**Kick-off: indoor toy quadcopter with propeller guards**

Our handset range needs a first aircraft for children from eight upwards who are learning to fly in a living room. They will hit walls and furniture and drop it, so the propellers need guarding.

**Volume and cost.** 60,000 a year. Aim for €12 ex works for the aircraft with its battery. Handset and charging lead are separate.

**Size.** The gift box leaves 200 × 200 × 55 mm. Flying mass no more than 60 g, for the sake of people and ornaments.

**Flight**
- 0.11 hours on a charge.
- Lift of at least twice the weight, for flips.
- Control at 50 m from our existing 2.4 GHz handset.
- The pilot must see which end is the front, also in a dim room.

**Knocks**
- A wall at 3 m/s must not reach the propellers.
- A hard landing puts 15 N on the middle of the aircraft.
- After a flat fall from 0.85 m, the usual toy drop height, it must still fly and show no sharp edges.
- A blocked propeller must not leave anything hot.

**Use and service.** Dry rooms, 10 to 35 °C. The battery is one 3.7 V lithium cell, to suit our charger; the child takes it out by hand to charge it. Our repair bench must be able to change a motor without soldering.

**Standards.** European toy safety and radio rules.

**Who makes it.** We are a toy company with an assembly floor and a test room. Our suppliers cover sheet metal, die casting, printing, plastics of all kinds, wire goods, turned parts, textiles, electronics assembly and catalogue components.

The designer's answer:

## What the living room asks

Three cases set the structure.

- **Landing:** 15 N over four feet is 3.75 N a foot.
- **Wall:** at a planned 48.6 g and 3 m/s, the energy is 0.0486 × 3² / 2 = 0.22 J.
- **Fall from 0.85 m:** the harshest. I estimate about 23 N a leg, still to be tested.

Mass drives flight time, so every part has to earn its grams.

## Lift against the box

Each rotor hovers with 12 g of lift. I choose 55 mm propellers on motors 61 mm from the middle.

- **A 45 mm propeller** needs 55/45 = 1.22 times the ideal hover power. That cuts 7.0 minutes to 5.7, below the 6.6 asked for.
- **A 65 mm propeller** with the same gaps adds 20 mm to both length and width. That makes 197 mm, which leaves 1.5 mm a side in the box and no room for packing.

The cell is 380 mAh: 0.38 × 3.7 / 12 W = 0.117 h. It can give 11.4 A, against about 8 A at full throttle.

| Drive | For | Against | Choice |
|---|---|---|---|
| Brushed coreless motor, direct | one switch a motor, no gears | brushes wear | yes |
| Brushed motor with a gear pair | smaller motor | four more gear pairs and shafts | no |
| Brushless motor, direct | long life | a three-phase driver for each motor, against a €12 target | no |

All four rotors have the same torque balance (my estimates):

| State | Needed | Motor gives |
|---|---|---|
| Hover, 16,000 rpm | 0.6 mNm | 1 mNm rated |
| Full throttle, 25,000 rpm | 1.4 mNm | about 1.6 mNm at 3.7 V; its 2 mNm peak comes at lower speed |

At 0.74 mNm an ampere, full throttle draws 1.4 / 0.74 = 1.9 A, within the 3 A motor plugs. The motor's own bushes carry 30 g of thrust, about 0.3 N. At the can's 3.5 mm radius the peak torque is only 2 / 3.5 = 0.6 N; the press fit's grip in warm, damp nylon is still to be measured.

The propeller is pressed on the 1 mm shaft. Its bore ends 0.1 mm above the shaft's tip, so it bottoms before its hub can rub on the motor's nose 0.7 mm below.

## Keeping crashes away from the motors

| Layout | Result |
|---|---|
| Guard and motor mounts in one moulding | fewest parts, but every wall strike bends the motor mounts, and a cracked ring scraps them |
| Guard canopy on a separate frame | one more joint, but rings flex freely and an arm can be changed |

I take the second. The canopy rests on the hub and is screwed only to it; the arms pass 1 mm below its rim.

The rings' outer edges stand about 13 mm outside the blade tips. Their inner edges have only about 9 mm, and stopping within that takes 0.22 J / 0.009 m = 24 N on average. Inside the openings the blades have at least 5 mm of air.

The free rings end at 28.7 mm, just under the blades. They keep walls off, but not a finger from above or below. A taller guard would add mass. Even so, the canopy needs a grille over each propeller, and each needs another below it as a separate part, both too fine for a child's finger. Their mass and the lift they block have to be worked out, and the lower grilles and then the propellers must go on before the canopy.

Polypropylene suits the canopy: it is light, bends without cracking and lets the radio through. The wall is 0.7 mm. The rings and openings lean for one straight mould opening, so this large mould needs no slides, which serves the cost aim.

## Arms that also carry the wires

Hard landing on all four feet: 3.75 N on a foot's outer ball, 43.7 mm from a rear jaw, gives 164 N·mm.

- **Solid nylon bar, 2.5 mm square:** 164 / 2.60 = 63 MPa, above the roughly 45 MPa at which damp nylon yields. The leads would also hang outside.
- **Carbon tube, 2.5 mm square with a 1.7 mm bore:** 164 / 2.28 = 72 MPa, where such carbon takes several hundred. The fall's 23 N, 35 mm from the jaw, gives 353 MPa, to be checked against the supplier's figure. It weighs 0.22 g, and two 0.65 mm leads pass inside with 0.4 mm to spare.

The tube is bought cut and stays undrilled. A screw in the motor cage bears on its outside, and the hub clamps its other end.

Each foot stands on two 3 mm balls on tapered prongs. With one prong taking the whole 3.75 N, its worst section sees about 18 MPa. At 23 N a leg, shared by two prongs, it sees about 55 MPa and takes a set. The foot is a cheap snap-on part, but this stays open: prongs a fifth thicker would see 55 / 1.2³ = 32 MPa at the same load.

## A hub that clamps, springs and holds the cell

Two nylon halves close on the tubes with a 0.2 mm gap between them, so the screws squeeze the tubes before the halves can meet. The upper half is a square frame 1.6 mm thick, which flexes in a fall. The lower half is a tray, 10.5 mm above the floor.

A battery door would be a loose part to lose. I cut a tongue free in the tray's floor instead. Its 1.8 mm hook catches behind the cell, 14.1 mm from the root: strain 1.5 × 1 × 1.8 / 14.1² = 1.4 %, force about 4 N. A fingertip opens it.

## Nose, wires and current

Two white lamps and two orange front propellers mark the nose. The canopy holds the lamps from above and a small keeper from below.

From behind in a dim room neither shows, so a red diffused lamp stands up through the tail, between two of its ribs. Its tip is 4.4 mm higher than the tail's rounded edge 11.7 mm behind it. It therefore shows from behind down to atan(4.4 / 11.7) = 20° below level. It is pressed from below into a collar 0.1 mm tighter than itself, and a fork in the roof holds its leads.

The flight board is 33 mm square and turned by 45°, so that one edge faces each arm. The aerial is a 31 mm wire, a quarter wave at 2.4 GHz, under the crest.

The battery plug is the only switch. It hangs below the rim at the tail, where both halves can be gripped. A comb on the hub takes the pull on its leads.

A stalled motor would draw 4.5 A. The board's firmware, not in the model yet, is therefore to measure each motor's current, hold it to 2.7 A, and stop all four after 0.2 s at that limit. Below 2.7 / 4.5 = 60 % throttle a blocked motor never gets there, so it must also compare current with throttle.

## Materials and processes at 60,000 a year

| Piece | Material | Process | What it asks of the shape |
|---|---|---|---|
| Canopy | PP | injection moulded | open below, rings and openings drafted |
| Hub top | PA6 | injection moulded | parts at the jaws' faces |
| Hub bottom | PA6 | injection moulded | post edges lean 4° so the mould halves shut on each other |
| Motor cage | PA6 | injection moulded, two slides | slots open sideways |
| Foot | PA6 | injection moulded, one slide | prongs lie in the parting plane |
| Propellers, two hands | PA6 | injection moulded | one mould a hand, two colours |
| Lamp keeper | PA6 | injection moulded | flat plate, drafted posts |
| Flight board | FR4 | etched and populated | two screws, two rests, one pin |
| Arm | carbon fibre | bought tube, cut | no holes |

Motors, cell, lamps, plugs, screws and the foam pad are bought.

## Building it and changing a motor

1. At a bench, thread the motor leads through the empty cage and the tube. Press in the motor, snap on the foot, fit the tube and drive its screw.
2. Stick the foam pad in the hub bottom, lay in four arms, set the top on its two dowels and drive eight screws from above.
3. Fit the board, lay its power leads in the comb and plug in the motors.
4. Fit the white lamps and keeper to the canopy, press in the red lamp, plug all three in, and screw the canopy on from below with four screws.
5. Press on the propellers, slide in the cell and plug it in.

The finished arm is the spare part. Changing one takes out the canopy's four screws, the board's two and the hub's eight, and needs no soldering.

## Check against the brief

| Target | Verdict |
|---|---|
| 200 × 200 × 55 mm | met: about 177 × 170 × 45 mm |
| 60 g | not yet shown: 48.6 g planned; an estimate by parts gives 52 g, which leaves 8 g for the grilles and the larger cell, both still to be weighed |
| 0.11 h | likely missed: 7.0 min at 48.6 g, but about 6.3 at 52 g. The tray must take a larger cell, to be sized once the grilles' mass and the lift they block are known |
| Twice its weight in lift | likely missed with the grilles on: 4 × 30 / 52 = 2.3 estimated, before grilles and a larger cell. At the full 60 g it is 4 × 30 / 60 = 2.0, with nothing to spare for the lift that the grilles block. The motors need a faster winding in the same can, to be tested for lift |
| 50 m radio control | to be tested: the tail lamp's leads run only 3 to 6 mm beside the aerial and may shorten its reach |
| Front visible | to be tested in a dim room: the white lamps show only from ahead, and the red one shows from behind down to 20° below level. To show from steeper below, it must move nearer the tail's edge |
| Wall at 3 m/s | to be tested with the grilles on, which a bending ring must not push into the blades: about 9 mm from the ring's inner edge to the blade |
| 15 N landing | to be tested: the carbon arms at 72 MPa of several hundred and the nylon feet at 18 MPa of 45 hold, but the hub and the motor cages must still be worked out |
| 0.85 m fall | to be tested: prongs bend first, and the hub's corners may yield a little. Thicken the prongs and work out the corners, then look for sharp edges, above all on a split arm |
| Blocked propeller | missed until the firmware is written, which below 60 % throttle must also compare current with throttle; then to be tested |
| Battery out by hand | to be tested: about 4 N at the latch, but the plug's grip is unknown |
| Your charger | not yet shown: 3.7 V fits, but we need its plug and charging current |
| 10 to 35 °C | to be tested: a cold cell gives less, and cold PP cracks sooner |
| Motor change without soldering | met: the arm's leads unplug |
| Toy and radio rules | toy rules missed: without the grilles a finger reaches the blades from above or below. Both sets of rules are to be tested with the grilles on |
| €12 | not costed; brushed motors, undrilled tubes and slide-free canopy and hub moulds serve it |

The model that follows doesn't yet have the grilles, the firmware, the thicker prongs, the larger cell or the faster motors. All five hold up its release: without the first two a child could be hurt, without the third a fall bends the feet, and without the last two it misses your flight time and, once the grilles are on, probably your lift.

design.py (build123d, millimetres) builds the pieces and their assembly, and ends with product, the parts list, where each made piece names the folder of its shop programs. Its other words: bodies: what moves as one, the first standing still; joins: how the copies of a body hold; joints: a tree, each at 0 in the pose drawn; cables: drawn only; order: each copy with the way it comes from, and how far; show: about six seconds of the product at work; limbs: a latch, tab or flap that bends as part of its piece; yearly: how many are made in a year; spec: the ratings, loads, sizes and flows of such a product; drives: what moves each axis; balances: it walks, flies, swims or balances; tolerances: datums, sizes and fits that matter, by piece. Part 1 of 2:

FILE: design.py
"""Toy quadcopter with a one-piece guard canopy. x points to the nose, y to its left, the feet stand on z = 0."""

import functools
import math

from build123d import *


# Rotor square
ROTOR_R = 61  # from the middle to each motor
ARM_ANGLES = (45, -45, -135, 135)  # front left, front right, rear right, rear left
BLADE_ANGLES = (15, 35, 115, 80)

# Canopy
WALL = 0.7
RIM_Z = 23.5  # the lower edge, and the parting of the mould
RING_TOP, RING_W, RING_ROUND, RING_DRAFT = 28.7, 3.6, 1.7, 3
FRONT_RING, REAR_RING = (44.3, 45.2, 36.1), (-43.3, 42.6, 37.3)  # centre and inside radius
FLANK = (-65, 127.4, 120)  # the flatter arc with which the hump's tail stands into the rear openings
OPENING_DRAFT, NECK_LEAN, OPENING_ROUND = 5, 18, 0.5  # the front openings lean further where they pass the neck
WING = (2, -15, 100, 90, 70)  # centre and radius of a web's outer edge, its heading and its span in degrees
NOSE = (-8, 0, 94, 0, 56)
TAIL = (-14.5, 0, 74, 180, 64)
WING_EDGE = [(70, 31.3), (50, 31.3), (30, 31.2), (16, 30.8), (8, 30.3), (4, 29.7), (1.7, 28.4), (0.5, 26.2), (0, 22.5)]  # in from the edge, height
NOSE_EDGE = [(56, 29.5), (40, 29.5), (26, 29.5), (16, 29.35), (9, 28.9), (5, 28.3), (2.3, 27), (0.7, 24.8), (-0.1, 22.5)]
TAIL_EDGE = [(44, 31.7), (32, 31.7), (22, 31.7), (14, 31.5), (8, 30.9), (4.4, 29.8), (2, 28), (0.6, 25.6), (-0.1, 22.5)]
BUMPER_SPAN, BUMPER_IN, BUMPER_STEP, BUMPER_TURN = 28, 4, 0.7, 0.5  # the sunk strip along each side: degrees, width, depth, degrees aft
HUMP = [(-68, 9, 29.4), (-58, 12.5, 33.1), (-48, 15, 36.6), (-38, 18, 39.8), (-28, 20.4, 42.2), (-18, 22, 43.7), (-8, 23, 44.4), (2, 23.2, 44.2),
        (12, 22.2, 43.2), (21, 19.6, 41.4), (28, 16.6, 39), (33, 13.8, 36.2), (37, 11, 32.8), (40, 8.4, 29.4), (42, 6.4, 26.6)]  # x, half width, crest
HUMP_BLEND, FIN_BLEND, SCOOP_ROUND = 1.5, 0.5, 0.4
FIN_R, FIN_W, FIN_Z, FIN_LEAN = 12.5, 4.6, 20.5, 6
FINS = [(-78.8, 0, 0), (-77.3, 13.6, -8), (-77.3, -13.6, 8)]  # x, y, splay
SCOOP_X, LAMP_Y, LAMP_Z = 74.8, 7.2, 26.5
SCOOP = [(24.3, 7.6, 1.5), (25, 8.8, 2.5), (26.6, 9.4, 3.3), (31, 9.8, 4.1)]  # height, half length, half width
HOOD_X, HOOD_LIP, SADDLE_L, SADDLE_TOP = 69.2, 1, 1.8, 25.9
PIP_D, PIP_H, PIP_TURN = 1.8, 0.3, 50
SPINE_PIPS = [(52, 29.5), (-64, 31.7)]  # x, height
CREST_X = -5  # the spine is gated here, under the label, and each ring under the rim beside its pip
CANOPY_BOSS_XS, CANOPY_BOSS_Y = (11, -8), 22  # beside each arm; unlike fore and aft, so the canopy seats one way only
CANOPY_BOSS_D, CANOPY_PILOT_L, GUSSET_L, GUSSET_Z, GUSSET_ROOT = 2.8, 7.1, 11, 24.8, 40
FORK_X, FORK_L, FORK_GAP, FORK_Z = 47.5, 3, 1.1, 25.5
TAIL_FORK_X = -56
TAIL_LAMP_X, TAIL_LAMP_Y, TAIL_LAMP_Z = -72, -LAMP_Y, 30  # between two fins; the height is that of the collar's lower end
TAIL_COLLAR_D, TAIL_SEAT_D = 4.4, 2.9

# Bought parts
MOTOR_D, MOTOR_L, MOTOR_TOP = 7, 20, 26.8
SHAFT_D, SHAFT_OUT = 1, 5
LAMP_D, LAMP_FLANGE_D, LAMP_FLANGE, LAMP_L, LAMP_LEG, LAMP_PITCH = 3, 3.8, 1, 5.16, 4, 2.54  # T-1 lamp
LAMP_X = HOOD_X - HOOD_LIP - LAMP_FLANGE
SCREW_D, SCREW_L, SHORT_SCREW_L, PILOT_D, CLEAR_D, HEAD_ROOM_D = 1.4, 6, 4, 1.1, 1.6, 3.2
SET_SCREW_D, SET_SCREW_L, SET_PILOT_D, SET_HEAD_D, SET_HEAD_H = 1.2, 2.5, 1, 2.2, 0.5
CELL_L, CELL_W, CELL_T, CELL_TAPE, TAPE_T = 35, 20, 7.5, 3.5, 7
TAB_L, TAB_W, TAB_T, TAB_Y, TAB_Z = 12, 6.5, 0.3, -2.2, 6  # the pull tab, a folded end of the cell's tape
PLUG_PITCH, SOCKET_W, SOCKET_T, SOCKET_H, PLUG_TOP = 1.25, 4.25, 3.2, 4.2, 5.7  # PicoBlade, for the lamps
FLAT_PITCH, FLAT_W, FLAT_L, FLAT_H, FLAT_WALL, FLAT_FLOOR = 1.2, 4.2, 4.5, 1.55, 0.6, 0.3  # Pico-EZmate, for the motors
POWER_PITCH, POWER_W, POWER_H, POWER_L, POWER_OUT, POWER_DEPTH = 2, 6, 4, 9, 7, 4.8  # A30
PAD_W, PAD_H, PAD_T, PAD_SQUEEZE = 10, 5, 1.5, 0.4
THIN_LEAD_D, LEAD_D, POWER_LEAD_D = 0.6, 0.65, 1.6  # 30 AWG, 28 AWG in thin FEP, 20 AWG in silicone

# Lamp keeper
KEEPER_X, KEEPER_L, KEEPER_T, KEEPER_TOP, KEEPER_PILOT_L = 65.5, 5, 0.8, 24.1, 4.6
KEEPER_PAD_W, KEEPER_POST_L, KEEPER_POST_W, KEEPER_PLAY = 2.4, 3.5, 2.05, 0.05

# Propeller
PROP_D, PROP_Z, PROP_GATE_D = 55, 28, 0.9
PROP_HUB_D, PROP_HUB_H, PROP_BORE, PROP_BORE_L = 3.7, 5, 0.95, 3.9
PROP_GUIDE_D, PROP_GUIDE_L = 1.02, 2.6  # only the last 1.1 mm of the shaft is gripped, so fingers pull a propeller off
BLADE_Z, BLADE_LAND = 3, 0.3
BLADE = [(1, 2.6, 2.2, 0.9), (4, 4.3, 2.4, 0.85), (8, 6.1, 2.4, 0.8), (13, 7.3, 2.3, 0.75), (18, 7.4, 2, 0.7), (23, 6.4, 1.6, 0.7), (28, 4.6, 1.1, 0.65)]  # radius, width, rise, thickness
BLADE_CAMBER, TIP_ROUND = 0.05, 1.1

# Arm: a stock carbon tube, bought cut to length and not drilled
ARM_W, ARM_BORE, ARM_L, ARM_CORNER, ARM_CHAMFER = 2.5, 1.7, 37, 0.2, 0.12
HUB_WALL = 1
ARM_Z = RIM_Z - HUB_WALL - ARM_W / 2
ARM_SEAT = 6.2  # from the motor's axis to the arm's outer end
ARM_ROOT = ROTOR_R - ARM_SEAT - ARM_L

# Motor cage and foot
BARREL_D, BARREL_BORE, SPINE_X, SPINE_W = 8.6, 7.06, 5.7, 4.2
CRUSH_RIBS, CRUSH_ARC, CRUSH_D = 6, 10, 6.88  # count, degrees, bore: only these grip the can, also in damp and warm nylon, and a worn motor pushes out
NECK_W, STEP_L, STEP_H = 3.4, 1.3, 0.9  # above the socket the spine is narrower, with a step at its foot
CAGE_TOP, CAGE_BOTTOM, CAGE_HOLE = 27.8, 17.7, 4.6
SLOT_H, SLOT_PITCH = 1.6, 3.1
SOCKET_END, SET_BOSS_D = 13.1, 3.6
SET_X, SET_HEAD_Y, SET_GAP = 9.2, ARM_W / 2 + SET_SCREW_L, 0.3  # the tip bears on the tube while the head is still clear of its boss
SET_BOSS_Y = SET_HEAD_Y - SET_GAP
LATCH_W, LATCH_Y, LATCH_T, LATCH_TIP, LATCH_BARB = 4, 4, 0.6, 13.2, 0.4
CHANNEL_X, CHANNEL_W, CHANNEL_RAMP = 5.05, 1.8, 0.9
FOOT_TOP, FOOT_BOTTOM, FOOT_FLOOR, FOOT_SPINE_TOP, FOOT_ROOM_D = 15.8, 5, 0.6, 13.1, 5.6
LOOP_R, LOOP_W, LOOP_T, NOTCH_Z, SLIT_W = 5.9, 7, 1.1, 12.7, 2.6
BALL_D, BALL_X, PRONG_X, PRONG_ROOT_D, PRONG_TIP_D = 3, 8.7, 3.2, 2.4, 1.2
DRAFT, LEAD_IN, GRIP, PLAY = 1, 0.3, 0.03, 0.15  # GRIP: how much a tight fit overlaps on each side

# Hub, in two nylon halves that clamp the arms
JAW_REACH, CLAMP_W, JAW_H = (27.3, 27.3, 26, 26), 10.4, ARM_W / 2 + HUB_WALL  # the canopy's rim rests on all four jaws
CLAMP_IN = ARM_ROOT - HUB_WALL
CLAMP_GAP = 0.2  # left between the halves, so the screws squeeze the tube
HUB_BOTTOM, SEAM_Z = ARM_Z - JAW_H, ARM_Z - CLAMP_GAP
CLAMP_SCREW_R, CLAMP_SCREW_Y, BOSS_D, BOSS_BOTTOM = 21.2, 3.3, 2.8, 17
DOWEL_R, DOWEL_D, DOWEL_H, DOWEL_PLAY = 24.6, 1.4, 2, 0.1
PEG_R, PEG_D, PEG_BOTTOM, PEG_CORE_L = 20, 2.8, 10.5, 4
FRAME_HALF, FRAME_T, FRAME_TOP, FRAME_CORNER, PROW_R = 14.4, 1.6, 26, 3, 23.1  # the frame is the spring that takes a fall
EAR_D, CUP_H, RIB_T = 5, 1, 1
RUNNER_Y, RUNNER_H, RUNNER_RAMP = 5, 2.2, 3
COMB_X, COMB_L, COMB_TOP = -23.5, 2, 25  # grips the power leads

# Battery tray
BAY_W, BAY_FLOOR, BAY_FRONT, BAY_REAR, TRAY_WALL, TRAY_CORNER = CELL_W + 1, 11.5, 18.5, -19, 1, 0.6
POST_X, KERB_H, STOP_H = 11.3, 2, 1
SHUT_OFF = 4  # degrees that the posts' edges lean, where the mould's halves shut on each other
COLLAR_X, COLLAR_L, COLLAR_T = 15.3, 6.2, 1.8  # spreads a jaw's load along its post
BUFFER_W, BUFFER_H = 11, 6.5  # the end stop's padded middle
SWELL = 0.8  # free above the cell all along its way in
CELL_FRONT = BAY_FRONT - PAD_T + PAD_SQUEEZE
CELL_END = CELL_FRONT - CELL_L - CELL_TAPE
TONGUE_ROOT, TONGUE_W, TONGUE_SLIT, TONGUE_END, HOOK_H, HOOK_L = -7, 11.5, 1, -26.5, 1.8, 4.2  # the cell's latch
TRAY_BOTTOM, ROOF_Z = BAY_FLOOR - TRAY_WALL, BAY_FLOOR + CELL_T + SWELL

# Flight board, a square turned by 45 degrees so that an edge faces each arm
BOARD_W, BOARD_CORNER, BOARD_T, BOARD_Z = 33, 6.5, 0.8, 28.5
REST_D, PIN_D, PIN_HOLE_D = 2.2, 1.1, 1.3
MOTOR_SOCKET_R, SOCKET_R, LAMP_SOCKET_SIDE = 13.15, 14, 6
AERIAL_AT = (2, 7.2)
PIGTAIL_X, PIGTAIL_PITCH = -16.9, 2.6  # where the power leads are soldered in
POWER_X, POWER_Y, POWER_Z = -47, 4.5, 17.5  # the back of their socket, which hangs free under the tail

BASE = (Align.CENTER, Align.CENTER, Align.MIN)
TOP = (Align.CENTER, Align.CENTER, Align.MAX)
UPWARD = Rot(180, 0, 0)


def lean(height, degrees=DRAFT):
    return height * math.tan(math.radians(degrees))


def turned(x, y, degrees):
    return tuple(Vector(x, y).rotate(Axis.Z, degrees))[:2]


BOARD_SCREWS = [(0, FRAME_HALF), (0, -FRAME_HALF)]
BOARD_RESTS = [(FRAME_HALF, 0), (-FRAME_HALF, 0)]  # the front one has a pin
CLAMP_SCREWS = [turned(CLAMP_SCREW_R, s * CLAMP_SCREW_Y, a) for a in ARM_ANGLES for s in (1, -1)]
DOWELS = [turned(DOWEL_R, math.copysign(CLAMP_SCREW_Y, -a), a) for a in ARM_ANGLES[:2]]
CANOPY_SCREWS = [(x, s * CANOPY_BOSS_Y) for x in CANOPY_BOSS_XS for s in (1, -1)]
RINGS = [(x, s * y, r) for x, y, r in (FRONT_RING, REAR_RING) for s in (1, -1)]


def pilot(length):
    """A cored hole for a thread-forming screw, along +z from its mouth, with a lead-in."""
    r, taper = PILOT_D / 2, lean(length, 0.6) / 2
    with BuildPart() as hole:
        with BuildSketch(Plane.XZ):
            Polygon((0, 0), (r + LEAD_IN / 2, 0), (r + taper, LEAD_IN), (r - taper, length), (0, length), align=None)
        revolve(axis=Axis.Z)
    return hole.part


# Canopy. Each form takes an inset: 0 gives the outside, WALL the room under it.

def deck(edge, arc, inset):
    """A web between two rings: its section, swung about the centre of its outer edge."""
    x, y, r, heading, span = arc
    line = Edge.make_spline([Vector(r - d, z) for d, z in edge], [Vector(1, 0), Vector(0.08, -1)])
    marks = [line.param_at_point(Vector(r - d, z)) for d, z in edge]
    marks = [a + (b - a) * f for a, b in zip(marks, marks[1:]) for f in (0, 0.5)] + [1]
    points = [line @ t + (line % t).rotate(Axis.Z, -90) * inset for t in marks]
    with BuildPart() as web:
        with BuildSketch(Plane.XZ):
            with BuildLine():
                Spline(*points)
                Polyline(points[-1], (points[-1].X, RIM_Z - 3), (points[0].X, RIM_Z - 3), points[0])
            make_face()
        revolve(axis=Axis.Z, revolution_arc=span)
    return Pos(x, y) * Rot(0, 0, heading - span / 2) * web.part


def wing(inset):
    """The left web, with its sunk bumper strip."""
    x, y, r, heading, _ = WING
    with BuildPart() as strip:
        with BuildSketch(Plane.XZ):
            reach = r - BUMPER_IN - inset
            Polygon((reach + 0.6, RIM_Z - 4), (r + 5, RIM_Z - 4), (r + 5, 35), (reach - 0.3, 35), align=None)
        span = BUMPER_SPAN + 2 * math.degrees(inset / r)
        revolve(axis=Axis.Z, revolution_arc=span)
    sunk = Pos(x, y) * Rot(0, 0, heading + BUMPER_TURN - span / 2) * strip.part - deck(WING_EDGE, WING, inset + BUMPER_STEP)
    return deck(WING_EDGE, WING, inset) - sunk


def hump(inset):
    centre = RIM_Z - 1
    with BuildPart() as dome:
        for k, (x, half, crest) in enumerate(HUMP):
            a, b = HUMP[max(k - 1, 0)], HUMP[min(k + 1, len(HUMP) - 1)]
            wide, high = (inset * math.hypot(1, (b[i] - a[i]) / (b[0] - a[0])) for i in (1, 2))
            with BuildSketch(Plane.YZ.offset(x)):
                with Locations((0, centre)):
                    Ellipse(half - wide, crest - centre - high)
        loft()
    return dome.part


def ring_disc(r, inset):
    foot, high = r + RING_W - inset, RING_TOP - inset
    with BuildPart() as disc:
        with BuildSketch(Plane.XZ) as section:
            Polygon((0, RIM_Z - 2), (foot + lean(2, RING_DRAFT), RIM_Z - 2), (foot - lean(high - RIM_Z, RING_DRAFT), high), (0, high), align=None)
            fillet(section.vertices().group_by(Axis.Y)[-1].sort_by(Axis.X)[-1], RING_ROUND - inset)
        revolve(axis=Axis.Z)
    return disc.part


def fin(inset):
    """A rib with a fully rounded back, standing out of the tail."""
    r, round_r = FIN_R - inset, FIN_W / 2 - inset
    dx, half = turned(round_r, 0, 90 - FIN_LEAN)
    side = r - round_r + dx
    with BuildPart() as blade:
        with BuildSketch():
            with BuildLine():
                Polyline((side, half), (0, half + lean(side, FIN_LEAN)), (0, -half - lean(side, FIN_LEAN)), (side, -half))
                ThreePointArc((side, -half), (r, 0), (side, half))
            make_face()
        revolve(axis=Axis.Y)
    return blade.part


def opening(x, y, r):
    below, above = 5, 25
    with BuildPart() as cone:
        with Locations(Location((x, y, RIM_Z - below), math.copysign(90, y))):
            Cone(r - lean(below, OPENING_DRAFT), r + lean(above, OPENING_DRAFT), below + above, align=BASE)
    return cone.part


def front_opening(x, y, r):
    with BuildPart() as funnel:
        for rise in (0, 25):
            outer, inner = lean(rise, OPENING_DRAFT), lean(rise, NECK_LEAN) + 0.1
            with BuildSketch(Plane.XY.offset(RIM_Z + rise)):
                with Locations((x, y - math.copysign(inner - outer, y) / 2)):
                    Ellipse(r + (outer + inner) / 2, r + outer, rotation=math.copysign(90, y))
        loft(ruled=True)
    return funnel.part


@functools.cache
def openings(inset):
    front = [front_opening(x, y, r + inset) for x, y, r in RINGS[:2]]
    rear = [opening(x, y, r + inset) & opening(FLANK[0], math.copysign(FLANK[1], y), FLANK[2] + inset) for x, y, r in RINGS[2:]]
    return front + rear


def tunnel(d, x_end):
    """An arch over a lamp, open below, from behind the lamp to x_end."""
    with BuildPart() as arch:
        with BuildSketch(Plane.YZ.offset(x_end)):
            with BuildLine():
                Polyline((d / 2, LAMP_Z), (d / 2 + 0.1, RIM_Z - 3), (-d / 2 - 0.1, RIM_Z - 3), (-d / 2, LAMP_Z))
                ThreePointArc((-d / 2, LAMP_Z), (0, LAMP_Z + d / 2), (d / 2, LAMP_Z))
            make_face()
        extrude(amount=-8)
    return arch.part


def scoop(inset):
    """A lamp's recess. The hood holds the lamp from above, the saddle and the keeper from below, so the mould needs no slide."""
    seat = LAMP_D - 2 * GRIP
    with BuildPart() as bowl:
        for k, (z, long, wide) in enumerate(SCOOP):
            with BuildSketch(Plane.XY.offset(z - (inset * 1.3, inset / 2, 0, 0)[k])):
                with Locations((SCOOP_X, 0)):
                    Ellipse(long + inset, wide + inset)
        loft()
        if inset:
            add([tunnel(LAMP_FLANGE_D + 0.1, HOOD_X - HOOD_LIP), tunnel(seat, HOOD_X)], mode=Mode.SUBTRACT)
        else:
            add(tunnel(LAMP_FLANGE_D + 0.1 + 2 * WALL, HOOD_X), mode=Mode.SUBTRACT)
            with BuildSketch(Plane.YZ.offset(HOOD_X)):
                with Locations((0, SADDLE_TOP)):
                    Rectangle(10, 3, align=(Align.CENTER, Align.MAX))
                with Locations((0, LAMP_Z)):
                    Circle(seat / 2, mode=Mode.SUBTRACT)
            extrude(amount=SADDLE_L, mode=Mode.SUBTRACT)
    return bowl.part


@functools.cache
def canopy_features(inset):
    """The hump, the four webs (left, right, nose, tail), the fins and the scoops, each in its place."""
    left = wing(inset)
    webs = [left, left.mirror(Plane.XZ), deck(NOSE_EDGE, NOSE, inset), deck(TAIL_EDGE, TAIL, inset)]
    fins = [Location((x, y, FIN_Z), splay) * Rot(0, 90, 0) * fin(inset) for x, y, splay in FINS]
    return hump(inset), webs, fins, [Pos(0, s * LAMP_Y) * scoop(inset) for s in (1, -1)]


@functools.cache
def canopy_form(inset):
    dome, webs, fins, scoops = canopy_features(inset)
    discs = [Location((x, y), math.degrees(math.atan2(-y, -x))) * ring_disc(r, inset) for x, y, r in RINGS]
    with BuildPart() as form:
        add([dome, *webs, *discs, *fins])
        split(bisect_by=Plane.XY.offset(RIM_Z))
        add(openings(inset) + scoops, mode=Mode.SUBTRACT)
    return form.part


def crease(these, those):
    """Picks the edges above the rim in which one of these features meets one of those."""
    def lies_on(point, features):
        return any(feature.shell().distance_to(point) < 0.01 for feature in features)

    return lambda edge: (edge @ 0.5).Z > RIM_Z + 0.1 and lies_on(edge @ 0.5, these) and lies_on(edge @ 0.5, those)


def tops_an_opening(edge):
    middle = edge @ 0.5
    return middle.Z > RING_TOP - 1 and abs((edge % 0.5).Z) < 0.9 and any(hole.distance_to(middle) < 0.01 for hole in openings(0))


def pips():
    """Two on the spine, and one at each ring's outer corner."""
    spots = [(x, 0, z) for x, z in SPINE_PIPS]
    for x, y, r in RINGS:
        dx, dy = turned(r + RING_W * 0.42, 0, PIP_TURN)
        spots.append((x + math.copysign(dx, x), y + math.copysign(dy, y), RING_TOP))
    return spots


@functools.cache
def canopy_outside():
    dome, (left, right, nose, tail), fins, scoops = canopy_features(0)
    with BuildPart() as outside:
        add(canopy_form(0))
        fillet(outside.edges().filter_by(crease([dome], [left, right, nose])), HUMP_BLEND)
        fillet(outside.edges().filter_by(tops_an_opening), OPENING_ROUND)
        fillet(outside.edges().filter_by(crease([tail], fins)), FIN_BLEND)
        fillet(outside.edges().filter_by(crease([nose], scoops)), SCOOP_ROUND)
        with Locations(*[(x, y, z - 0.3) for x, y, z in pips()]):
            Cone(PIP_D / 2, PIP_D / 3, PIP_H + 0.3, align=BASE)
    return outside.part


def rib(tip, root, tip_long, root_long):
    """A drafted rib along x that hangs from the canopy's roof."""
    with BuildPart() as blade:
        for z, long in ((tip, tip_long), (root, root_long)):
            with BuildSketch(Plane.XY.offset(z)):
                Rectangle(long, WALL + 2 * lean(z - tip, 0.6))
        loft()
    return blade.part


@functools.cache
def canopy_room():
    gusset = rib(GUSSET_Z, GUSSET_ROOT, CANOPY_BOSS_D - 0.4, GUSSET_L)
    with BuildPart() as room:
        add(canopy_form(WALL))
        with Locations(*CANOPY_SCREWS):  # a boss with four gussets beside each arm
            add([gusset, Rot(0, 0, 90) * gusset], mode=Mode.SUBTRACT)
        for spots, tip, deep in ((CANOPY_SCREWS, RIM_Z, CANOPY_PILOT_L), ([(KEEPER_X, 0)], KEEPER_TOP, KEEPER_PILOT_L)):
            with Locations(*[(x, y, tip) for x, y in spots]):
                Cone(CANOPY_BOSS_D / 2, CANOPY_BOSS_D / 2 + lean(GUSSET_ROOT - tip), GUSSET_ROOT - tip, align=BASE, mode=Mode.SUBTRACT)
                add(pilot(deep))
        with Locations((FORK_X, 0)), GridLocations(0, FORK_GAP + WALL, 1, 2):  # a fork that pinches the lamps' leads
            add(rib(FORK_Z, RING_TOP + 0.5, FORK_L, FORK_L + 0.4), mode=Mode.SUBTRACT)
        with Locations((TAIL_FORK_X, 0)), GridLocations(0, FORK_GAP + WALL, 1, 2):  # and one for the tail lamp's
            add(rib(FORK_Z, GUSSET_ROOT, FORK_L, FORK_L + 0.4), mode=Mode.SUBTRACT)
        with Locations((TAIL_LAMP_X, TAIL_LAMP_Y, TAIL_LAMP_Z)):  # a collar, tight on the tail lamp, and its hole through the roof
            Cone(TAIL_COLLAR_D / 2, TAIL_COLLAR_D / 2 + lean(3), 3, align=BASE, mode=Mode.SUBTRACT)
            Cylinder(TAIL_SEAT_D / 2, 5, align=BASE)
    return room.part


def make_canopy():
    with BuildPart() as canopy:
        add(canopy_outside())
        add(canopy_room(), mode=Mode.SUBTRACT)
    return canopy.part


def make_lamp_keeper():
    """Screwed up under the nose. A pad bears under each lamp's flange, and a post behind the flange keys it by its legs and keeps them apart."""
    with BuildPart() as keeper:
        with BuildSketch(Plane.XY.offset(KEEPER_TOP)):
            with Locations((KEEPER_X, 0)):
                RectangleRounded(KEEPER_L, 2 * LAMP_Y + LAMP_D, LEAD_IN)
                Circle(CLEAR_D / 2, mode=Mode.SUBTRACT)
        extrude(amount=-KEEPER_T)
        with BuildSketch(Plane.XY.offset(KEEPER_TOP)):
            with Locations((KEEPER_X + KEEPER_L / 2, 0)), GridLocations(0, 2 * LAMP_Y, 1, 2):
                Rectangle(2 * LAMP_FLANGE, KEEPER_PAD_W, align=(Align.MAX, Align.CENTER))
        extrude(amount=LAMP_Z - LAMP_FLANGE_D / 2 - KEEPER_TOP)
        with BuildSketch(Plane.XY.offset(KEEPER_TOP)):
            with Locations((LAMP_X - KEEPER_PLAY, 0)), GridLocations(0, 2 * LAMP_Y, 1, 2):
                Rectangle(KEEPER_POST_L, KEEPER_POST_W, align=(Align.MAX, Align.CENTER))
        extrude(amount=LAMP_Z + LAMP_PITCH / 3 - KEEPER_TOP, taper=DRAFT)
        chamfer(keeper.faces().group_by(Axis.Z)[-1].edges(), LEAD_IN)
    return keeper.part


# Propellers

def blade_section(width, rise, thick):
    """A cambered section with a land at each edge; the leading edge is the high one, at +y."""
    crown = BLADE_Z + BLADE_CAMBER * width
    (lead_top, lead_low), (trail_top, trail_low) = ([(s * width / 2, BLADE_Z + s * rise / 2 + t * BLADE_LAND / 2) for t in (1, -1)] for s in (1, -1))
    with BuildSketch() as section:
        with BuildLine():
            Spline(trail_top, (0, crown + thick / 2), lead_top)
            Line(lead_top, lead_low)
            Spline(lead_low, (0, crown - thick / 2), trail_low)
            Line(trail_low, trail_top)
        make_face()
    return section.sketch


@functools.cache
def make_propeller_ccw():
    with BuildPart() as blade:
        loft([Plane.YZ.offset(r) * blade_section(*sizes).face() for r, *sizes in BLADE])
        with BuildSketch() as plan:  # trims the tip to the disc and rounds its corners
            reach, half = BLADE[-1][0], BLADE[-1][1] / 2
            Polygon((0, -PROP_D / 5), (reach, -half), (reach, half), (0, PROP_D / 5), align=None)
            Circle(PROP_D / 2, mode=Mode.INTERSECT)
            fillet(plan.vertices().filter_by(lambda v: v.X > 1 and abs(v.Y) > 1), TIP_ROUND)
        extrude(amount=2 * PROP_HUB_H, mode=Mode.INTERSECT)
    with BuildPart() as propeller:
        Cylinder(PROP_HUB_D / 2, PROP_HUB_H, rotation=(0, 0, 90), align=BASE)
        fillet(propeller.edges().sort_by(Axis.Z)[-1], 0.4)
        with PolarLocations(0, 2):
            add(blade.part)
        Cylinder(PROP_BORE / 2, PROP_BORE_L, align=BASE, mode=Mode.SUBTRACT)  # tight on the motor's 1 mm shaft
        Cylinder(PROP_GUIDE_D / 2, PROP_GUIDE_L, align=BASE, mode=Mode.SUBTRACT)
        Cone(PROP_GUIDE_D / 2 + LEAD_IN, PROP_GUIDE_D / 2, LEAD_IN, align=BASE, mode=Mode.SUBTRACT)
        with Locations((0, 0, PROP_HUB_H)):
            Cone(0.8, 1.1, 0.2, align=TOP, mode=Mode.SUBTRACT)  # the dimple round the gate
            Cone(PROP_GATE_D / 2 + 0.1, PROP_GATE_D / 2, 0.2, align=TOP)
    return propeller.part


@functools.cache
def make_propeller_cw():
    with BuildPart() as propeller:
        add(mirror(make_propeller_ccw(), Plane.XZ, mode=Mode.PRIVATE))
    return propeller.part


# Motor cage and foot: the motor's axis is z, the arm comes from -x, and both moulds open along y

def side_slots(heights, high, half_long, inner):
    """Slots from both sides, in to y = inner, each with its draft."""
    with BuildPart() as slots:
        for z in heights:
            for s in (1, -1):
                with BuildSketch(Plane((0, s * inner, z), x_dir=(1, 0, 0), z_dir=(0, s, 0))):
                    Rectangle(2 * half_long, high)
                extrude(amount=BARREL_D / 2, taper=-DRAFT)
    return slots.part


def barrel(bottom, top):
    with BuildPart() as sleeve:
        with Locations((0, 0, bottom)):
            Cylinder(BARREL_D / 2, top - bottom, align=BASE)
    return sleeve.part


@functools.cache
def cage_outside():
    with BuildPart() as cage:
        add(barrel(CAGE_BOTTOM, CAGE_TOP))
        with BuildSketch(Plane.XZ) as side:
            with Locations((0, CAGE_BOTTOM)):
                Rectangle(SPINE_X, CAGE_TOP - CAGE_BOTTOM, align=(Align.MIN, Align.MIN))
                Rectangle(SPINE_X, ARM_Z - CAGE_BOTTOM, align=(Align.MAX, Align.MIN))
            with Locations((0, ARM_Z)):
                Rectangle(SOCKET_END, SPINE_W, align=(Align.MAX, Align.CENTER))
            fillet(side.vertices().filter_by(lambda v: abs(v.X) > MOTOR_D / 2), 0.3)
        extrude(amount=SPINE_W / 2, both=True)
        with BuildSketch(Plane.XZ) as neck:
            with Locations((0, ARM_Z)):
                Rectangle(SPINE_X, CAGE_TOP - ARM_Z, align=(Align.MAX, Align.MIN))
                Rectangle(SPINE_X + STEP_L, SPINE_W / 2 + STEP_H, align=(Align.MAX, Align.MIN))
            fillet(neck.vertices().filter_by(lambda v: abs(v.X) > MOTOR_D / 2), 0.3)
        extrude(amount=NECK_W / 2, both=True)
        with Locations(Plane.XZ), Locations((-SET_X, ARM_Z)):
            Cylinder(SET_BOSS_D / 2, SET_BOSS_Y, align=BASE)
        with BuildSketch(Plane.YZ):  # two latches that snap into the foot's loops and shut the motor in
            back, catch, root = LATCH_Y + LATCH_T, FOOT_TOP - LOOP_T - PLAY, CAGE_BOTTOM + SLOT_H
            Polygon((LATCH_Y, LATCH_TIP), (back - 0.1, LATCH_TIP), (back + LATCH_BARB, catch - 0.2), (back + LATCH_BARB, catch), (back, catch), (back, root),
                    (MOTOR_D / 2, root), (MOTOR_D / 2, CAGE_BOTTOM), (LATCH_Y - 0.05, CAGE_BOTTOM), align=None)
            mirror(about=Plane.YZ)
        extrude(amount=LATCH_W / 2, both=True)
        add(side_slots([MOTOR_TOP - SLOT_H / 2 - k * SLOT_PITCH for k in range(3)], SLOT_H - 0.1, BARREL_D / 2, SPINE_W / 2), mode=Mode.SUBTRACT)
    return cage.part


def motor_seat(mouth, floor):
    """The bore for the 7 mm can, from its mouth with a lead-in to the face that the can stops on."""
    way, r = math.copysign(1, floor - mouth), BARREL_BORE / 2
    with BuildPart() as seat:
        with BuildSketch(Plane.XZ):
            Polygon(*[(0, mouth), (r + LEAD_IN / 2, mouth), (r, mouth + way * LEAD_IN), (r, floor), (0, floor)][::int(way)], align=None)
        revolve(axis=Axis.Z)
    return seat.part


def crush_rib():
    crest, wall = CRUSH_D / 2, BARREL_BORE / 2 + 0.1
    with BuildPart() as ridge:
        with BuildSketch(Plane.XZ):
            Polygon((wall, CAGE_BOTTOM + LEAD_IN), (wall, MOTOR_TOP), (crest, MOTOR_TOP), (crest, CAGE_BOTTOM + 3 * LEAD_IN), align=None)
        revolve(axis=Axis.Z, revolution_arc=CRUSH_ARC)
    return ridge.part


@functools.cache
def cage_bore():
    with BuildPart() as bore:
        add(motor_seat(CAGE_BOTTOM, MOTOR_TOP))
        with PolarLocations(0, CRUSH_RIBS, 180 / CRUSH_RIBS - CRUSH_ARC / 2):
            add(crush_rib(), mode=Mode.SUBTRACT)
        with Locations((0, 0, MOTOR_TOP)):
            Cylinder(CAGE_HOLE / 2, CAGE_TOP - MOTOR_TOP, align=BASE)
        with BuildSketch(Plane.XZ):  # the leads' way up; over the ramp they pass straight from the empty seat out through the socket
            sill, roof = ARM_Z - ARM_W / 2 + GRIP, ARM_Z + CHANNEL_W / 2
            Polygon((0, CAGE_BOTTOM), (0, roof), (-ARM_SEAT, roof), (-ARM_SEAT, sill), (-ARM_SEAT - CHANNEL_RAMP, sill - CHANNEL_RAMP),
                    (-ARM_SEAT - CHANNEL_RAMP, CAGE_BOTTOM), align=None)
        extrude(amount=CHANNEL_W / 2, both=True)
    return bore.part


@functools.cache
def cage_socket():
    with BuildPart() as socket:
        for x, w in ((SOCKET_END, ARM_W + 2 * LEAD_IN), (SOCKET_END - LEAD_IN, ARM_W - 2 * GRIP), (ARM_SEAT, ARM_W - 2 * GRIP)):
            with BuildSketch(Plane.YZ.offset(-x)):
                with Locations((0, ARM_Z)):
                    Rectangle(w, w)
        loft(ruled=True)
    return socket.part


def make_motor_cage():
    with BuildPart() as cage:
        add(cage_outside())
        add([cage_bore(), cage_socket()], mode=Mode.SUBTRACT)
        with Locations(Plane.XZ), Locations((-SET_X, ARM_Z)):
            Cylinder(SET_PILOT_D / 2, SET_BOSS_Y, align=BASE, mode=Mode.SUBTRACT)
    return cage.part


@functools.cache
def foot_bore():
    floor = FOOT_BOTTOM + FOOT_FLOOR
    with BuildPart() as bore:
        add(motor_seat(FOOT_TOP, MOTOR_TOP - MOTOR_L))
        with Locations((0, 0, floor)):
            Cylinder(FOOT_ROOM_D / 2, 2, align=BASE)
        with BuildSketch(Plane.XZ):  # the leads' way out from under the motor
            Polygon((0, floor), (0, FOOT_TOP), (-CHANNEL_X - 0.1, FOOT_TOP), (-CHANNEL_X, floor + 1), (-CHANNEL_X + 1, floor), align=None)
        extrude(amount=CHANNEL_W / 2, both=True)
        with BuildSketch(Plane.YZ):  # the latches' way down through the loops
            half = LATCH_Y + LATCH_T + 0.05
            Polygon((0, NOTCH_Z), (half, NOTCH_Z), (half, FOOT_TOP - LEAD_IN), (half + LEAD_IN, FOOT_TOP), (0, FOOT_TOP), align=None)
            mirror(about=Plane.YZ)
        extrude(amount=LATCH_W / 2 + 0.2, both=True)
        with Locations((0, 0, FOOT_SPINE_TOP)):  # the slit lets the loops spring over the latches
            Box(2 * SPINE_X, SLIT_W, FOOT_TOP - FOOT_SPINE_TOP, align=BASE)
    return bore.part


def make_foot():
    root, ball = Vector(PRONG_X, 0, FOOT_BOTTOM + 0.9), Vector(BALL_X, 0, BALL_D / 2)
    with BuildPart() as prong:
        with Locations(Plane(root, x_dir=(0, 1, 0), z_dir=ball - root)):
            Cone(PRONG_ROOT_D / 2, PRONG_TIP_D / 2, (ball - root).length, align=BASE)
        with Locations(ball):
            Sphere(BALL_D / 2, rotation=(90, 0, 0))
    with BuildPart() as foot:
        add(barrel(FOOT_BOTTOM, FOOT_TOP))
        with BuildSketch(Plane.XZ) as side:
            with Locations((0, FOOT_BOTTOM)):
                Rectangle(2 * SPINE_X, FOOT_SPINE_TOP - FOOT_BOTTOM, align=(Align.CENTER, Align.MIN))
            chamfer(side.vertices().group_by(Axis.Y)[0], 1.4)
        extrude(amount=SPINE_W / 2, both=True)
        with BuildSketch(Plane.XY.offset(FOOT_TOP)):
            Circle(LOOP_R)
            Rectangle(LOOP_W, 2 * LOOP_R + 1, mode=Mode.INTERSECT)
        extrude(amount=-LOOP_T)
        with PolarLocations(0, 2):
            add(prong.part)
        add(side_slots([MOTOR_TOP - MOTOR_L + SLOT_H / 2 + 0.1 + k * SLOT_PITCH for k in range(2)], SLOT_H - 0.1, BARREL_D / 2, SPINE_W / 2), mode=Mode.SUBTRACT)
        add(foot_bore(), mode=Mode.SUBTRACT)
    return foot.part


def make_arm():
    with BuildPart() as arm:
        with BuildSketch(Plane.YZ):
            RectangleRounded(ARM_W, ARM_W, ARM_CORNER)
            Circle(ARM_BORE / 2, mode=Mode.SUBTRACT)
        extrude(amount=ARM_L)
        chamfer(arm.faces().filter_by(Plane.YZ).edges(), ARM_CHAMFER)  # deburred inside and out
    return arm.part


# Hub

def jaw_outlines():
    with BuildSketch() as jaws:
        for angle, reach in zip(ARM_ANGLES, JAW_REACH):
            with PolarLocations((CLAMP_IN + reach) / 2, 1, angle):
                RectangleRounded(reach - CLAMP_IN, CLAMP_W, 0.5)
    return jaws.sketch


def grooves(way, face, start):
    """Half of each arm's seat, up (1) or down (-1) from a jaw's face. It is tight on the 2.5 mm tube, so an arm stays where it is pressed in."""
    half = ARM_W / 2 - GRIP
    with BuildPart() as groove:
        with BuildSketch(Plane.YZ.offset(start)):
            Polygon(*[(0, face), (half + LEAD_IN, face), (half, face + way * LEAD_IN), (half, ARM_Z + way * half), (0, ARM_Z + way * half)][::way], align=None)
            mirror(about=Plane.YZ)
        extrude(amount=max(JAW_REACH) + 1 - start, dir=(1, 0, 0))
    with BuildPart() as seats:
        with PolarLocations(0, 4, 45):
            add(groove.part)
    return seats.part


def frame_wall(side):
    """What lies within the frame's outer (1) or inner (-1) face."""
    with BuildPart() as block:
        for z in (ARM_Z, FRAME_TOP):
            width = 2 * FRAME_HALF + side * (FRAME_T + 2 * lean(FRAME_TOP - z))
            with BuildSketch(Plane.XY.offset(z)):
                RectangleRounded(width, width, FRAME_CORNER if side < 0 else 0.5)
        loft()
    return block.part


def ear_pockets():
    """Room for the canopy screws' heads, under the ears."""
    return [Pos(x, y, ARM_Z) * Cylinder(HEAD_ROOM_D / 2, JAW_H - HUB_WALL, align=BASE, mode=Mode.PRIVATE) for x, y in CANOPY_SCREWS]


def runner():
    """A rail over the cell from beam to beam, round below and ramped at both ends."""
    end, top = FRAME_HALF + FRAME_T / 2, ROOF_Z + RUNNER_H
    with BuildPart() as rail:
        with BuildSketch(Plane.XZ):
            Polygon((0, ROOF_Z), (end - RUNNER_RAMP, ROOF_Z), (end, ARM_Z), (end, top), (0, top), align=None)
            mirror(about=Plane.YZ)
        extrude(amount=RIB_T / 2, both=True)
        fillet(rail.edges().filter_by(Plane.XZ).filter_by(lambda e: e.center().Z < ARM_Z - 0.1), 0.35)
    return rail.part


def make_hub_top():
    """A square frame of even section with the four upper jaws. It carries the board on posts, and the canopy on an ear at each jaw."""
    with BuildPart() as prow:
        with BuildSketch(Plane.XZ):
            Polygon((CLAMP_IN, RIM_Z), (PROW_R, RIM_Z), (PROW_R, RIM_Z + 0.8), (CLAMP_SCREW_R, FRAME_TOP), (CLAMP_IN, FRAME_TOP), align=None)
        extrude(amount=FRAME_T / 2, both=True)
    with BuildPart() as hub:
        with BuildSketch(Plane.XY.offset(ARM_Z)):
            add(jaw_outlines())
            for ear in CANOPY_SCREWS:
                SlotArc(Edge.make_line(ear, min(CLAMP_SCREWS, key=lambda spot: math.dist(spot, ear))), EAR_D)
        extrude(amount=JAW_H)
        add(frame_wall(1))
        with PolarLocations(0, 4, 45):
            add(prow.part)
        add([frame_wall(-1), grooves(1, ARM_Z, CLAMP_IN - 2)], mode=Mode.SUBTRACT)
        with GridLocations(0, 2 * RUNNER_Y, 1, 2):
            add(runner())
        with Locations((COMB_X - COMB_L / 2, 0, ARM_Z)):  # a comb on a bracket takes the pull on the power leads
            Box(COMB_L / 2 - COMB_X - FRAME_HALF, 2 * PIGTAIL_PITCH + RIB_T + 0.1, HUB_WALL, align=(Align.MIN, Align.CENTER, Align.MIN))
        with Locations((COMB_X, 0, ARM_Z)), GridLocations(0, PIGTAIL_PITCH, 1, 3):
            Box(COMB_L, RIB_T + 0.1, COMB_TOP - ARM_Z, align=BASE)
        with Locations(Plane.XY.offset(ARM_Z)):
            for spots, d in ((BOARD_SCREWS, BOSS_D), (BOARD_RESTS, REST_D)):
                with Locations(*spots):
                    Cone(d / 2 + lean(BOARD_Z - ARM_Z), d / 2, BOARD_Z - ARM_Z, align=BASE)
        with Locations((*BOARD_RESTS[0], BOARD_Z)):
            Cone(PIN_D / 2, PIN_D / 2 - 0.1, BOARD_T + 0.4, align=BASE)
        with Locations(*[Pos(x, y, BOARD_Z) * UPWARD for x, y in BOARD_SCREWS]):
            add(pilot(SHORT_SCREW_L), mode=Mode.SUBTRACT)
        with Locations(Plane.XY.offset(RIM_Z)):
            with Locations(*CANOPY_SCREWS):  # cups that take the canopy's bosses
                Cylinder(EAR_D / 2, CUP_H, align=BASE)
                Cone(CANOPY_BOSS_D / 2 + PLAY, CANOPY_BOSS_D / 2 + LEAD_IN, CUP_H, align=BASE, mode=Mode.SUBTRACT)
            with Locations(*CANOPY_SCREWS, *CLAMP_SCREWS):
                Cylinder(CLEAR_D / 2, JAW_H, align=TOP, mode=Mode.SUBTRACT)
            with Locations(*DOWELS):
                Cylinder((DOWEL_D + DOWEL_PLAY) / 2, JAW_H, align=TOP, mode=Mode.SUBTRACT)
        add(ear_pockets(), mode=Mode.SUBTRACT)
    return hub.part


def tray_block(x0, x1, half, bottom, top, corner=0, sides=DRAFT):
    """A block that widens upward: its ends lean as a shut-off, its sides by the draft."""
    with BuildPart() as block:
        with BuildSketch(Plane.YZ.offset((x0 + x1) / 2)):
            Polygon((-half, bottom), (half, bottom), (half + lean(top - bottom, sides), top), (-half - lean(top - bottom, sides), top), align=None)
        extrude(amount=x1 - x0, both=True)
        with BuildSketch(Plane.XZ):
            Polygon((x0, bottom), (x1, bottom), (x1 + lean(top - bottom, SHUT_OFF), top), (x0 - lean(top - bottom, SHUT_OFF), top), align=None)
        extrude(amount=2 * half, both=True, mode=Mode.INTERSECT)
        if corner:
            fillet(block.edges().group_by(Axis.Z)[0].filter_by(Axis.X), corner)
    return block.part


@functools.cache
def bay():
    """The room above the tray's floor: the cell's way with its flared mouth and its end stop, and the gaps between the corner posts."""
    sill = BAY_FLOOR + KERB_H
    gap = POST_X - lean(HUB_BOTTOM - sill, SHUT_OFF)
    with BuildPart() as room:
        add(tray_block(TONGUE_END - 1, BAY_FRONT + 3, BAY_W / 2, BAY_FLOOR, ARM_Z, TRAY_CORNER))
        with Locations((BAY_FRONT, 0, BAY_FLOOR)):
            Box(BAY_W, 2 * BAY_W, STOP_H, align=(Align.MIN, Align.CENTER, Align.MIN), mode=Mode.SUBTRACT)
        add(tray_block(-gap, gap, BAY_W / 2 + TRAY_WALL + LEAD_IN, sill, HUB_BOTTOM, sides=SHUT_OFF))
        with BuildSketch(Plane.XY.offset(BAY_FLOOR)):
            with Locations((BAY_REAR + 1.5, 0)):
                Trapezoid(BAY_W + 1.2, 2.2, 75, rotation=-90, align=(Align.CENTER, Align.MAX))
        extrude(amount=ARM_Z - BAY_FLOOR, taper=-DRAFT)
    return room.part


def make_hub_bottom():
    """The four lower jaws on the corner posts of a tray. The cell slides in from behind on a flat floor, and a sprung tongue hooks behind it."""
    with BuildPart() as hub:
        with BuildSketch(Plane.XY.offset(HUB_BOTTOM)):
            add(jaw_outlines())
        extrude(amount=SEAM_Z - HUB_BOTTOM)
        add(tray_block(BAY_REAR, BAY_FRONT + HUB_WALL, BAY_W / 2 + TRAY_WALL, TRAY_BOTTOM, HUB_BOTTOM, TRAY_CORNER + TRAY_WALL / 2))
        with Locations(Plane.XY.offset(HUB_BOTTOM)):
            with PolarLocations(PEG_R, 4, 45):
                Cone(PEG_D / 2, PEG_D / 2 + lean(HUB_BOTTOM - PEG_BOTTOM, 0.6), HUB_BOTTOM - PEG_BOTTOM, align=TOP)
        with BuildSketch(Plane.XY.offset(HUB_BOTTOM)):  # the screws' bosses, each tied to its peg, and a collar along each post
            with GridLocations(2 * COLLAR_X, BAY_W + COLLAR_T, 2, 2):
                Rectangle(COLLAR_L, COLLAR_T)
            for x, y in CLAMP_SCREWS:
                with Locations((x, y)):
                    Circle(BOSS_D / 2)
                SlotArc(Edge.make_line((x, y), [math.copysign(PEG_R / math.sqrt(2), v) for v in (x, y)]), RIB_T)
        extrude(amount=BOSS_BOTTOM - HUB_BOTTOM)
        add([bay(), grooves(-1, SEAM_Z, ARM_ROOT)], mode=Mode.SUBTRACT)
        with Locations((0, 0, ARM_Z)), PolarLocations(CLAMP_IN, 4, 45):  # the leads' way over the arm's end stop
            Box(3 * HUB_WALL, ARM_W - 2 * GRIP, ARM_BORE / 2, align=TOP, mode=Mode.SUBTRACT)
        with Locations((0, 0, SEAM_Z)), Locations(*DOWELS):
            Cylinder(DOWEL_D / 2, DOWEL_H, align=BASE)
        chamfer(hub.edges().group_by(Axis.Z)[-1], LEAD_IN)
        with BuildSketch(Plane.XY.offset(BAY_FLOOR + STOP_H)):
            with Locations((BAY_FRONT + HUB_WALL / 2, 0)):
                Rectangle(HUB_WALL, BUFFER_W)
        extrude(amount=BUFFER_H - STOP_H, taper=DRAFT / 2)
        with BuildSketch(Plane.XY.offset(TRAY_BOTTOM)):  # two slits free the tongue
            with Locations((BAY_REAR, 0)), GridLocations(0, TONGUE_W + TONGUE_SLIT, 1, 2):
                SlotOverall(2 * (TONGUE_ROOT - BAY_REAR), TONGUE_SLIT)
        extrude(amount=TRAY_WALL, mode=Mode.SUBTRACT)
        with BuildSketch(Plane.XZ) as hook:  # the cell pushes the ramp aside; a fingertip on the tongue's end lets it go
            crest = BAY_FLOOR + HOOK_H
            Polygon((BAY_REAR + 1, TRAY_BOTTOM), (BAY_REAR + 1, BAY_FLOOR), (CELL_END, BAY_FLOOR), (CELL_END, crest), (CELL_END - 1.2, crest),
                    (CELL_END - HOOK_L, BAY_FLOOR), (TONGUE_END, BAY_FLOOR), (TONGUE_END, TRAY_BOTTOM), align=None)
            fillet(hook.vertices().group_by(Axis.Y)[-1], 0.4)
        extrude(amount=TONGUE_W / 2, both=True)
        with Locations(*[Pos(x, y, SEAM_Z) * UPWARD for x, y in CLAMP_SCREWS]):
            add(pilot(SEAM_Z - BOSS_BOTTOM), mode=Mode.SUBTRACT)
        with Locations(Plane.XY.offset(PEG_BOTTOM)), PolarLocations(PEG_R, 4, 45):
            Cone(0.55, 0.5, PEG_CORE_L, align=BASE, mode=Mode.SUBTRACT)
    return hub.part


def on_board(x, y):
    """A place in the aircraft's plan, in the board's own coordinates."""
    return turned(x, y, -45)


def make_flight_board():
    with BuildPart() as board:
        with BuildSketch() as outline:
            Rectangle(BOARD_W, BOARD_W)
            chamfer(outline.vertices(), BOARD_CORNER)
            with Locations(*[on_board(*p) for p in BOARD_SCREWS]):
                Circle(CLEAR_D / 2, mode=Mode.SUBTRACT)
            with Locations(on_board(*BOARD_RESTS[0])):
                Circle(PIN_HOLE_D / 2, mode=Mode.SUBTRACT)
        extrude(amount=BOARD_T)
    return board.part


# Bought parts

def make_motor_can():
    with BuildPart() as can:
        Cylinder(MOTOR_D / 2, MOTOR_L, align=TOP)
        fillet(can.edges().group_by(Axis.Z)[-1], 0.4)
        Cylinder(1.25, 0.5, align=BASE)  # the front bush's nose
        with Locations((0, 0, -MOTOR_L)):
            Cylinder(MOTOR_D / 2 - 0.5, 0.8, mode=Mode.SUBTRACT)  # the brush cap lies inside the rim
        with Locations((0, 0, -MOTOR_L)), PolarLocations(MOTOR_D / 2, 2, 110):  # the crimps that keep it in
            Box(0.5, 0.7, 1, align=BASE, mode=Mode.SUBTRACT)
        with Locations((0, 0, 0.5)):
            Hole(SHAFT_D / 2 + 0.03, MOTOR_L - 1.5)
    return can.part


def make_motor_shaft():
    with BuildPart() as shaft:
        with Locations((0, 0, SHAFT_OUT)):
            Cylinder(SHAFT_D / 2, SHAFT_OUT + MOTOR_L - 3, align=TOP)
        chamfer(shaft.edges().group_by(Axis.Z)[-1], 0.1)
    return shaft.part

def screw(d, length, point, head, high):
    with BuildPart() as body:
        with BuildSketch(Plane.XZ):
            Polygon((0, -length), (d / 2 - point / 2, -length), (d / 2, point - length), (d / 2, 0), (head / 2, 0), (head / 2, 0.58 * high), (0.35 * head, high), (0, high), align=None)
        revolve(axis=Axis.Z)
        with BuildSketch(Plane.XY.offset(high)):  # cross recess
            Rectangle(0.55 * head, 0.2 * d)
            Rectangle(0.2 * d, 0.55 * head)
        extrude(amount=-0.6 * high, mode=Mode.SUBTRACT)
    return body.part


def make_screw():
    return screw(SCREW_D, SCREW_L, 0.8 * SCREW_D, 2.7, 1.16)


def make_short_screw():
    return screw(SCREW_D, SHORT_SCREW_L, 0.8 * SCREW_D, 2.7, 1.16)


def make_arm_screw():
    """Its flat tip bears on the outside of the arm, whose wall keeps it from the leads."""
    return screw(SET_SCREW_D, SET_SCREW_L, 0.15, SET_HEAD_D, SET_HEAD_H)


def make_lamp():
    with BuildPart() as lamp:
        Cylinder(LAMP_D / 2, LAMP_L, align=BASE)
        fillet(lamp.edges().sort_by(Axis.Z)[-1], LAMP_D / 2 - 0.05)
        Cylinder(LAMP_FLANGE_D / 2, LAMP_FLANGE, align=BASE)
        with GridLocations(LAMP_PITCH, 0, 2, 1):
            Box(0.5, 0.5, LAMP_LEG, align=TOP)
    return lamp.part


def make_tail_lamp():
    """The same size of lamp in red, diffused so that it also shines sideways."""
    return make_lamp()


def make_cell():
    with BuildPart() as cell:
        Box(CELL_L, CELL_W, CELL_T, align=(Align.MAX, Align.CENTER, Align.MIN))
        fillet(cell.edges().filter_by(Axis.X), 1.5)
        fillet(cell.faces().sort_by(Axis.X)[-1].edges(), 0.6)
    return cell.part


def make_cell_tape():
    with BuildPart() as tape:
        with Locations((-CELL_L, 0, 0)):
            Box(CELL_TAPE, CELL_W - 1.5, TAPE_T, align=(Align.MAX, Align.CENTER, Align.MIN))
        fillet(tape.edges().filter_by(Axis.X), 1.2)
        with Locations((-CELL_L - CELL_TAPE, TAB_Y, TAB_Z)):
            Box(TAB_L, TAB_W, TAB_T, align=(Align.MAX, Align.CENTER, Align.CENTER))
    return tape.part


def make_cell_pad():
    """Drawn free. It cushions the cell's nose and keeps its tail against the hook; nothing slides over it."""
    with BuildPart() as pad:
        Box(PAD_T, PAD_W, PAD_H, align=(Align.MAX, Align.CENTER, Align.MAX))
    return pad.part


def plug_nose(wide, thick, bottom, top):
    """What a plug sinks into its socket: a block with a key on one side."""
    with BuildPart() as nose:
        with BuildSketch(Plane.XY.offset(bottom)):
            Rectangle(wide - 1, thick - 1)
            with Locations((0, thick / 2 - 0.25)):
                Rectangle(1, 0.5)
        extrude(amount=top - bottom)
    return nose.part


def socket(wide, thick, high, floor):
    with BuildPart() as shell:
        Box(wide, thick, high, align=BASE)
        add(plug_nose(wide, thick, floor, high), mode=Mode.SUBTRACT)
    return shell.part


def plug(wide, thick, high, floor, top, pitch, lead):
    with BuildPart() as housing:
        add(plug_nose(wide + 2 * GRIP, thick + 2 * GRIP, floor, high))
        with Locations((0, 0, high)):
            Box(wide, thick - 0.6, top - high, align=BASE)
        with Locations((0, 0, top)), GridLocations(pitch, 0, 2, 1):
            Hole(lead / 2 + 0.1, 0.6)
    return housing.part


def make_socket():
    return socket(SOCKET_W, SOCKET_T, SOCKET_H, 1.2)


def make_plug():
    return plug(SOCKET_W, SOCKET_T, SOCKET_H, 1.2, PLUG_TOP, PLUG_PITCH, THIN_LEAD_D)


def make_motor_socket():
    """A flat tray, open above and toward +x, where the leads leave."""
    with BuildPart() as tray:
        Box(FLAT_L, FLAT_W, FLAT_H, align=BASE)
        with Locations((FLAT_WALL, 0, FLAT_FLOOR)):
            Box(FLAT_L, FLAT_W - 2 * FLAT_WALL, FLAT_H, align=BASE, mode=Mode.SUBTRACT)
        with Locations((-FLAT_L / 2 + FLAT_WALL, FLAT_PITCH / 2, 0)):  # the key
            Box(FLAT_WALL, FLAT_WALL, FLAT_H, align=BASE)
    return tray.part


def make_motor_plug():
    """Pressed down into its socket, and lifted out by its end."""
    with BuildPart() as housing:
        with Locations((FLAT_WALL / 2, 0, FLAT_FLOOR)):
            Box(FLAT_L - FLAT_WALL, FLAT_W - 2 * (FLAT_WALL - GRIP), FLAT_H - FLAT_FLOOR, align=BASE)
        with Locations((-FLAT_L / 2 + FLAT_WALL, FLAT_PITCH / 2, 0)):
            Box(FLAT_WALL, FLAT_WALL, FLAT_H, align=BASE, mode=Mode.SUBTRACT)
        with Locations(Plane.YZ.offset(FLAT_L / 2)), Locations((0, (FLAT_FLOOR + FLAT_H) / 2)), GridLocations(FLAT_PITCH, 0, 2, 1):
            Hole(LEAD_D / 2 + 0.05, 0.6)
    return housing.part


def make_battery_socket():
    with BuildPart() as shell:
        add(socket(POWER_W, POWER_H, POWER_L, POWER_L - POWER_DEPTH))
        with GridLocations(POWER_PITCH, 0, 2, 1):
            Cylinder(POWER_LEAD_D / 2 + 0.1, 0.6, align=BASE, mode=Mode.SUBTRACT)
    return shell.part


def make_battery_plug():
    return plug(POWER_W, POWER_H, POWER_L, POWER_L - POWER_DEPTH, POWER_L + POWER_OUT, POWER_PITCH, POWER_LEAD_D)


# Places
PODS = [Rot(0, 0, a) * Pos(ROTOR_R, 0, 0) for a in ARM_ANGLES]
ROTORS = [turned(ROTOR_R, 0, a) for a in ARM_ANGLES]
PROPS = [Pos(x, y, PROP_Z) * Rot(0, 0, a) for (x, y), a in zip(ROTORS, BLADE_ANGLES)]
BOARD_TOP = BOARD_Z + BOARD_T
PLUG_Z, BEND_Z = BOARD_TOP + PLUG_TOP - 0.6, BOARD_TOP + PLUG_TOP + 2.4
MOTOR_SOCKETS = [Rot(0, 0, a) * Pos(MOTOR_SOCKET_R, 0, BOARD_TOP) for a in ARM_ANGLES]
SOCKET_SPOTS = [(45, -LAMP_SOCKET_SIDE), (-45, LAMP_SOCKET_SIDE), (-135, -LAMP_SOCKET_SIDE)]  # the lamps': the board's edge, and how far along it
SOCKETS = [Rot(0, 0, a) * Pos(SOCKET_R, side, BOARD_TOP) * Rot(0, 0, -90) for a, side in SOCKET_SPOTS]
POWER = Location(Plane((POWER_X, POWER_Y, POWER_Z), x_dir=(0, 1, 0), z_dir=(1, 0, 0)))
LAMPS = [Location(Plane.YZ.offset(LAMP_X).shift_origin((LAMP_X, s * LAMP_Y, LAMP_Z))) for s in (1, -1)]
TAIL_LAMP = Pos(TAIL_LAMP_X, TAIL_LAMP_Y, TAIL_LAMP_Z - LAMP_FLANGE) * Rot(0, 0, 90)
PROP_COPIES = ["Front propeller CW-1", "Front propeller CCW-1", "Rear propeller CW-1", "Rear propeller CCW-1"]
ROTOR_NAMES = ["front left rotor", "front right rotor", "rear right rotor", "rear left rotor"]
SENSES = (-1, 1, -1, 1)  # 1: anticlockwise, seen from above
LEAD_COLOURS = {-1: ("red", "white"), 1: ("white", "black")}  # plus and minus, by the motor's sense
PLUS_SIDES = (-1, 1, 1, -1)  # the side of the foot's channel in which each plus lead lies


# Leads

def lead(d, colour, corners, place=Location()):
    """A lead that runs straight from corner to corner and bends at a little over three diameters."""
    corners = [(place * Pos(*p)).position for p in corners]
    ways = [(b - a).normalized() for a, b in zip(corners, corners[1:])]
    marks = [(corners[0], ways[0])]
    for corner, before, after in zip(corners[1:], ways, ways[1:]):
        reach = 3.1 * d * math.tan(math.radians(before.get_angle(after)) / 2)
        marks += [(corner - before * reach, before), (corner + after * reach, after)]
    marks.append((corners[-1], ways[-1]))
    marks = [m for m, following in zip(marks, marks[1:]) if (following[0] - m[0]).length > 0.2] + marks[-1:]
    return {"d": d, "finish": colour + " plastic", "through": [["frame", [round(v, 3) for v in p], [round(v, 3) for v in way]] for p, way in marks]}


def motor_lead(angle, side, pole, colour):
    """From the brush cap up the foot's and the cage's spine, through the arm and over the board's edge into its plug.
    Plus (pole 1) ends on pin 1 of every plug; a pair that starts the other way round makes half a twist in the arm."""
    y, pin, spine = side * (LEAD_D / 2 + 0.02), -pole * FLAT_PITCH / 2, ROTOR_R - CHANNEL_X + LEAD_D / 2
    half_turn = [turned(y, 0, a) for a in range(0, 181, 45)] if side == pole else []
    twist = [(ARM_ROOT + ARM_L * (6 - k) / 8, across, ARM_Z + up) for k, (across, up) in enumerate(half_turn)]
    cap, under = MOTOR_TOP - MOTOR_L + 0.4, FOOT_BOTTOM + FOOT_FLOOR + LEAD_D / 2
    mouth, level = MOTOR_SOCKET_R + FLAT_L / 2, BOARD_TOP + (FLAT_FLOOR + FLAT_H) / 2
    corners = [(ROTOR_R + 1.4, y, cap), (ROTOR_R + 0.2, y, under), (spine, y, under), (spine, y, ARM_Z), *twist,
               (ARM_ROOT - 3.2, math.copysign(y, pin), ARM_Z), (mouth + 3.4, pin, level), (mouth - 0.6, pin, level)]
    return lead(LEAD_D, colour, corners, Rot(0, 0, angle))
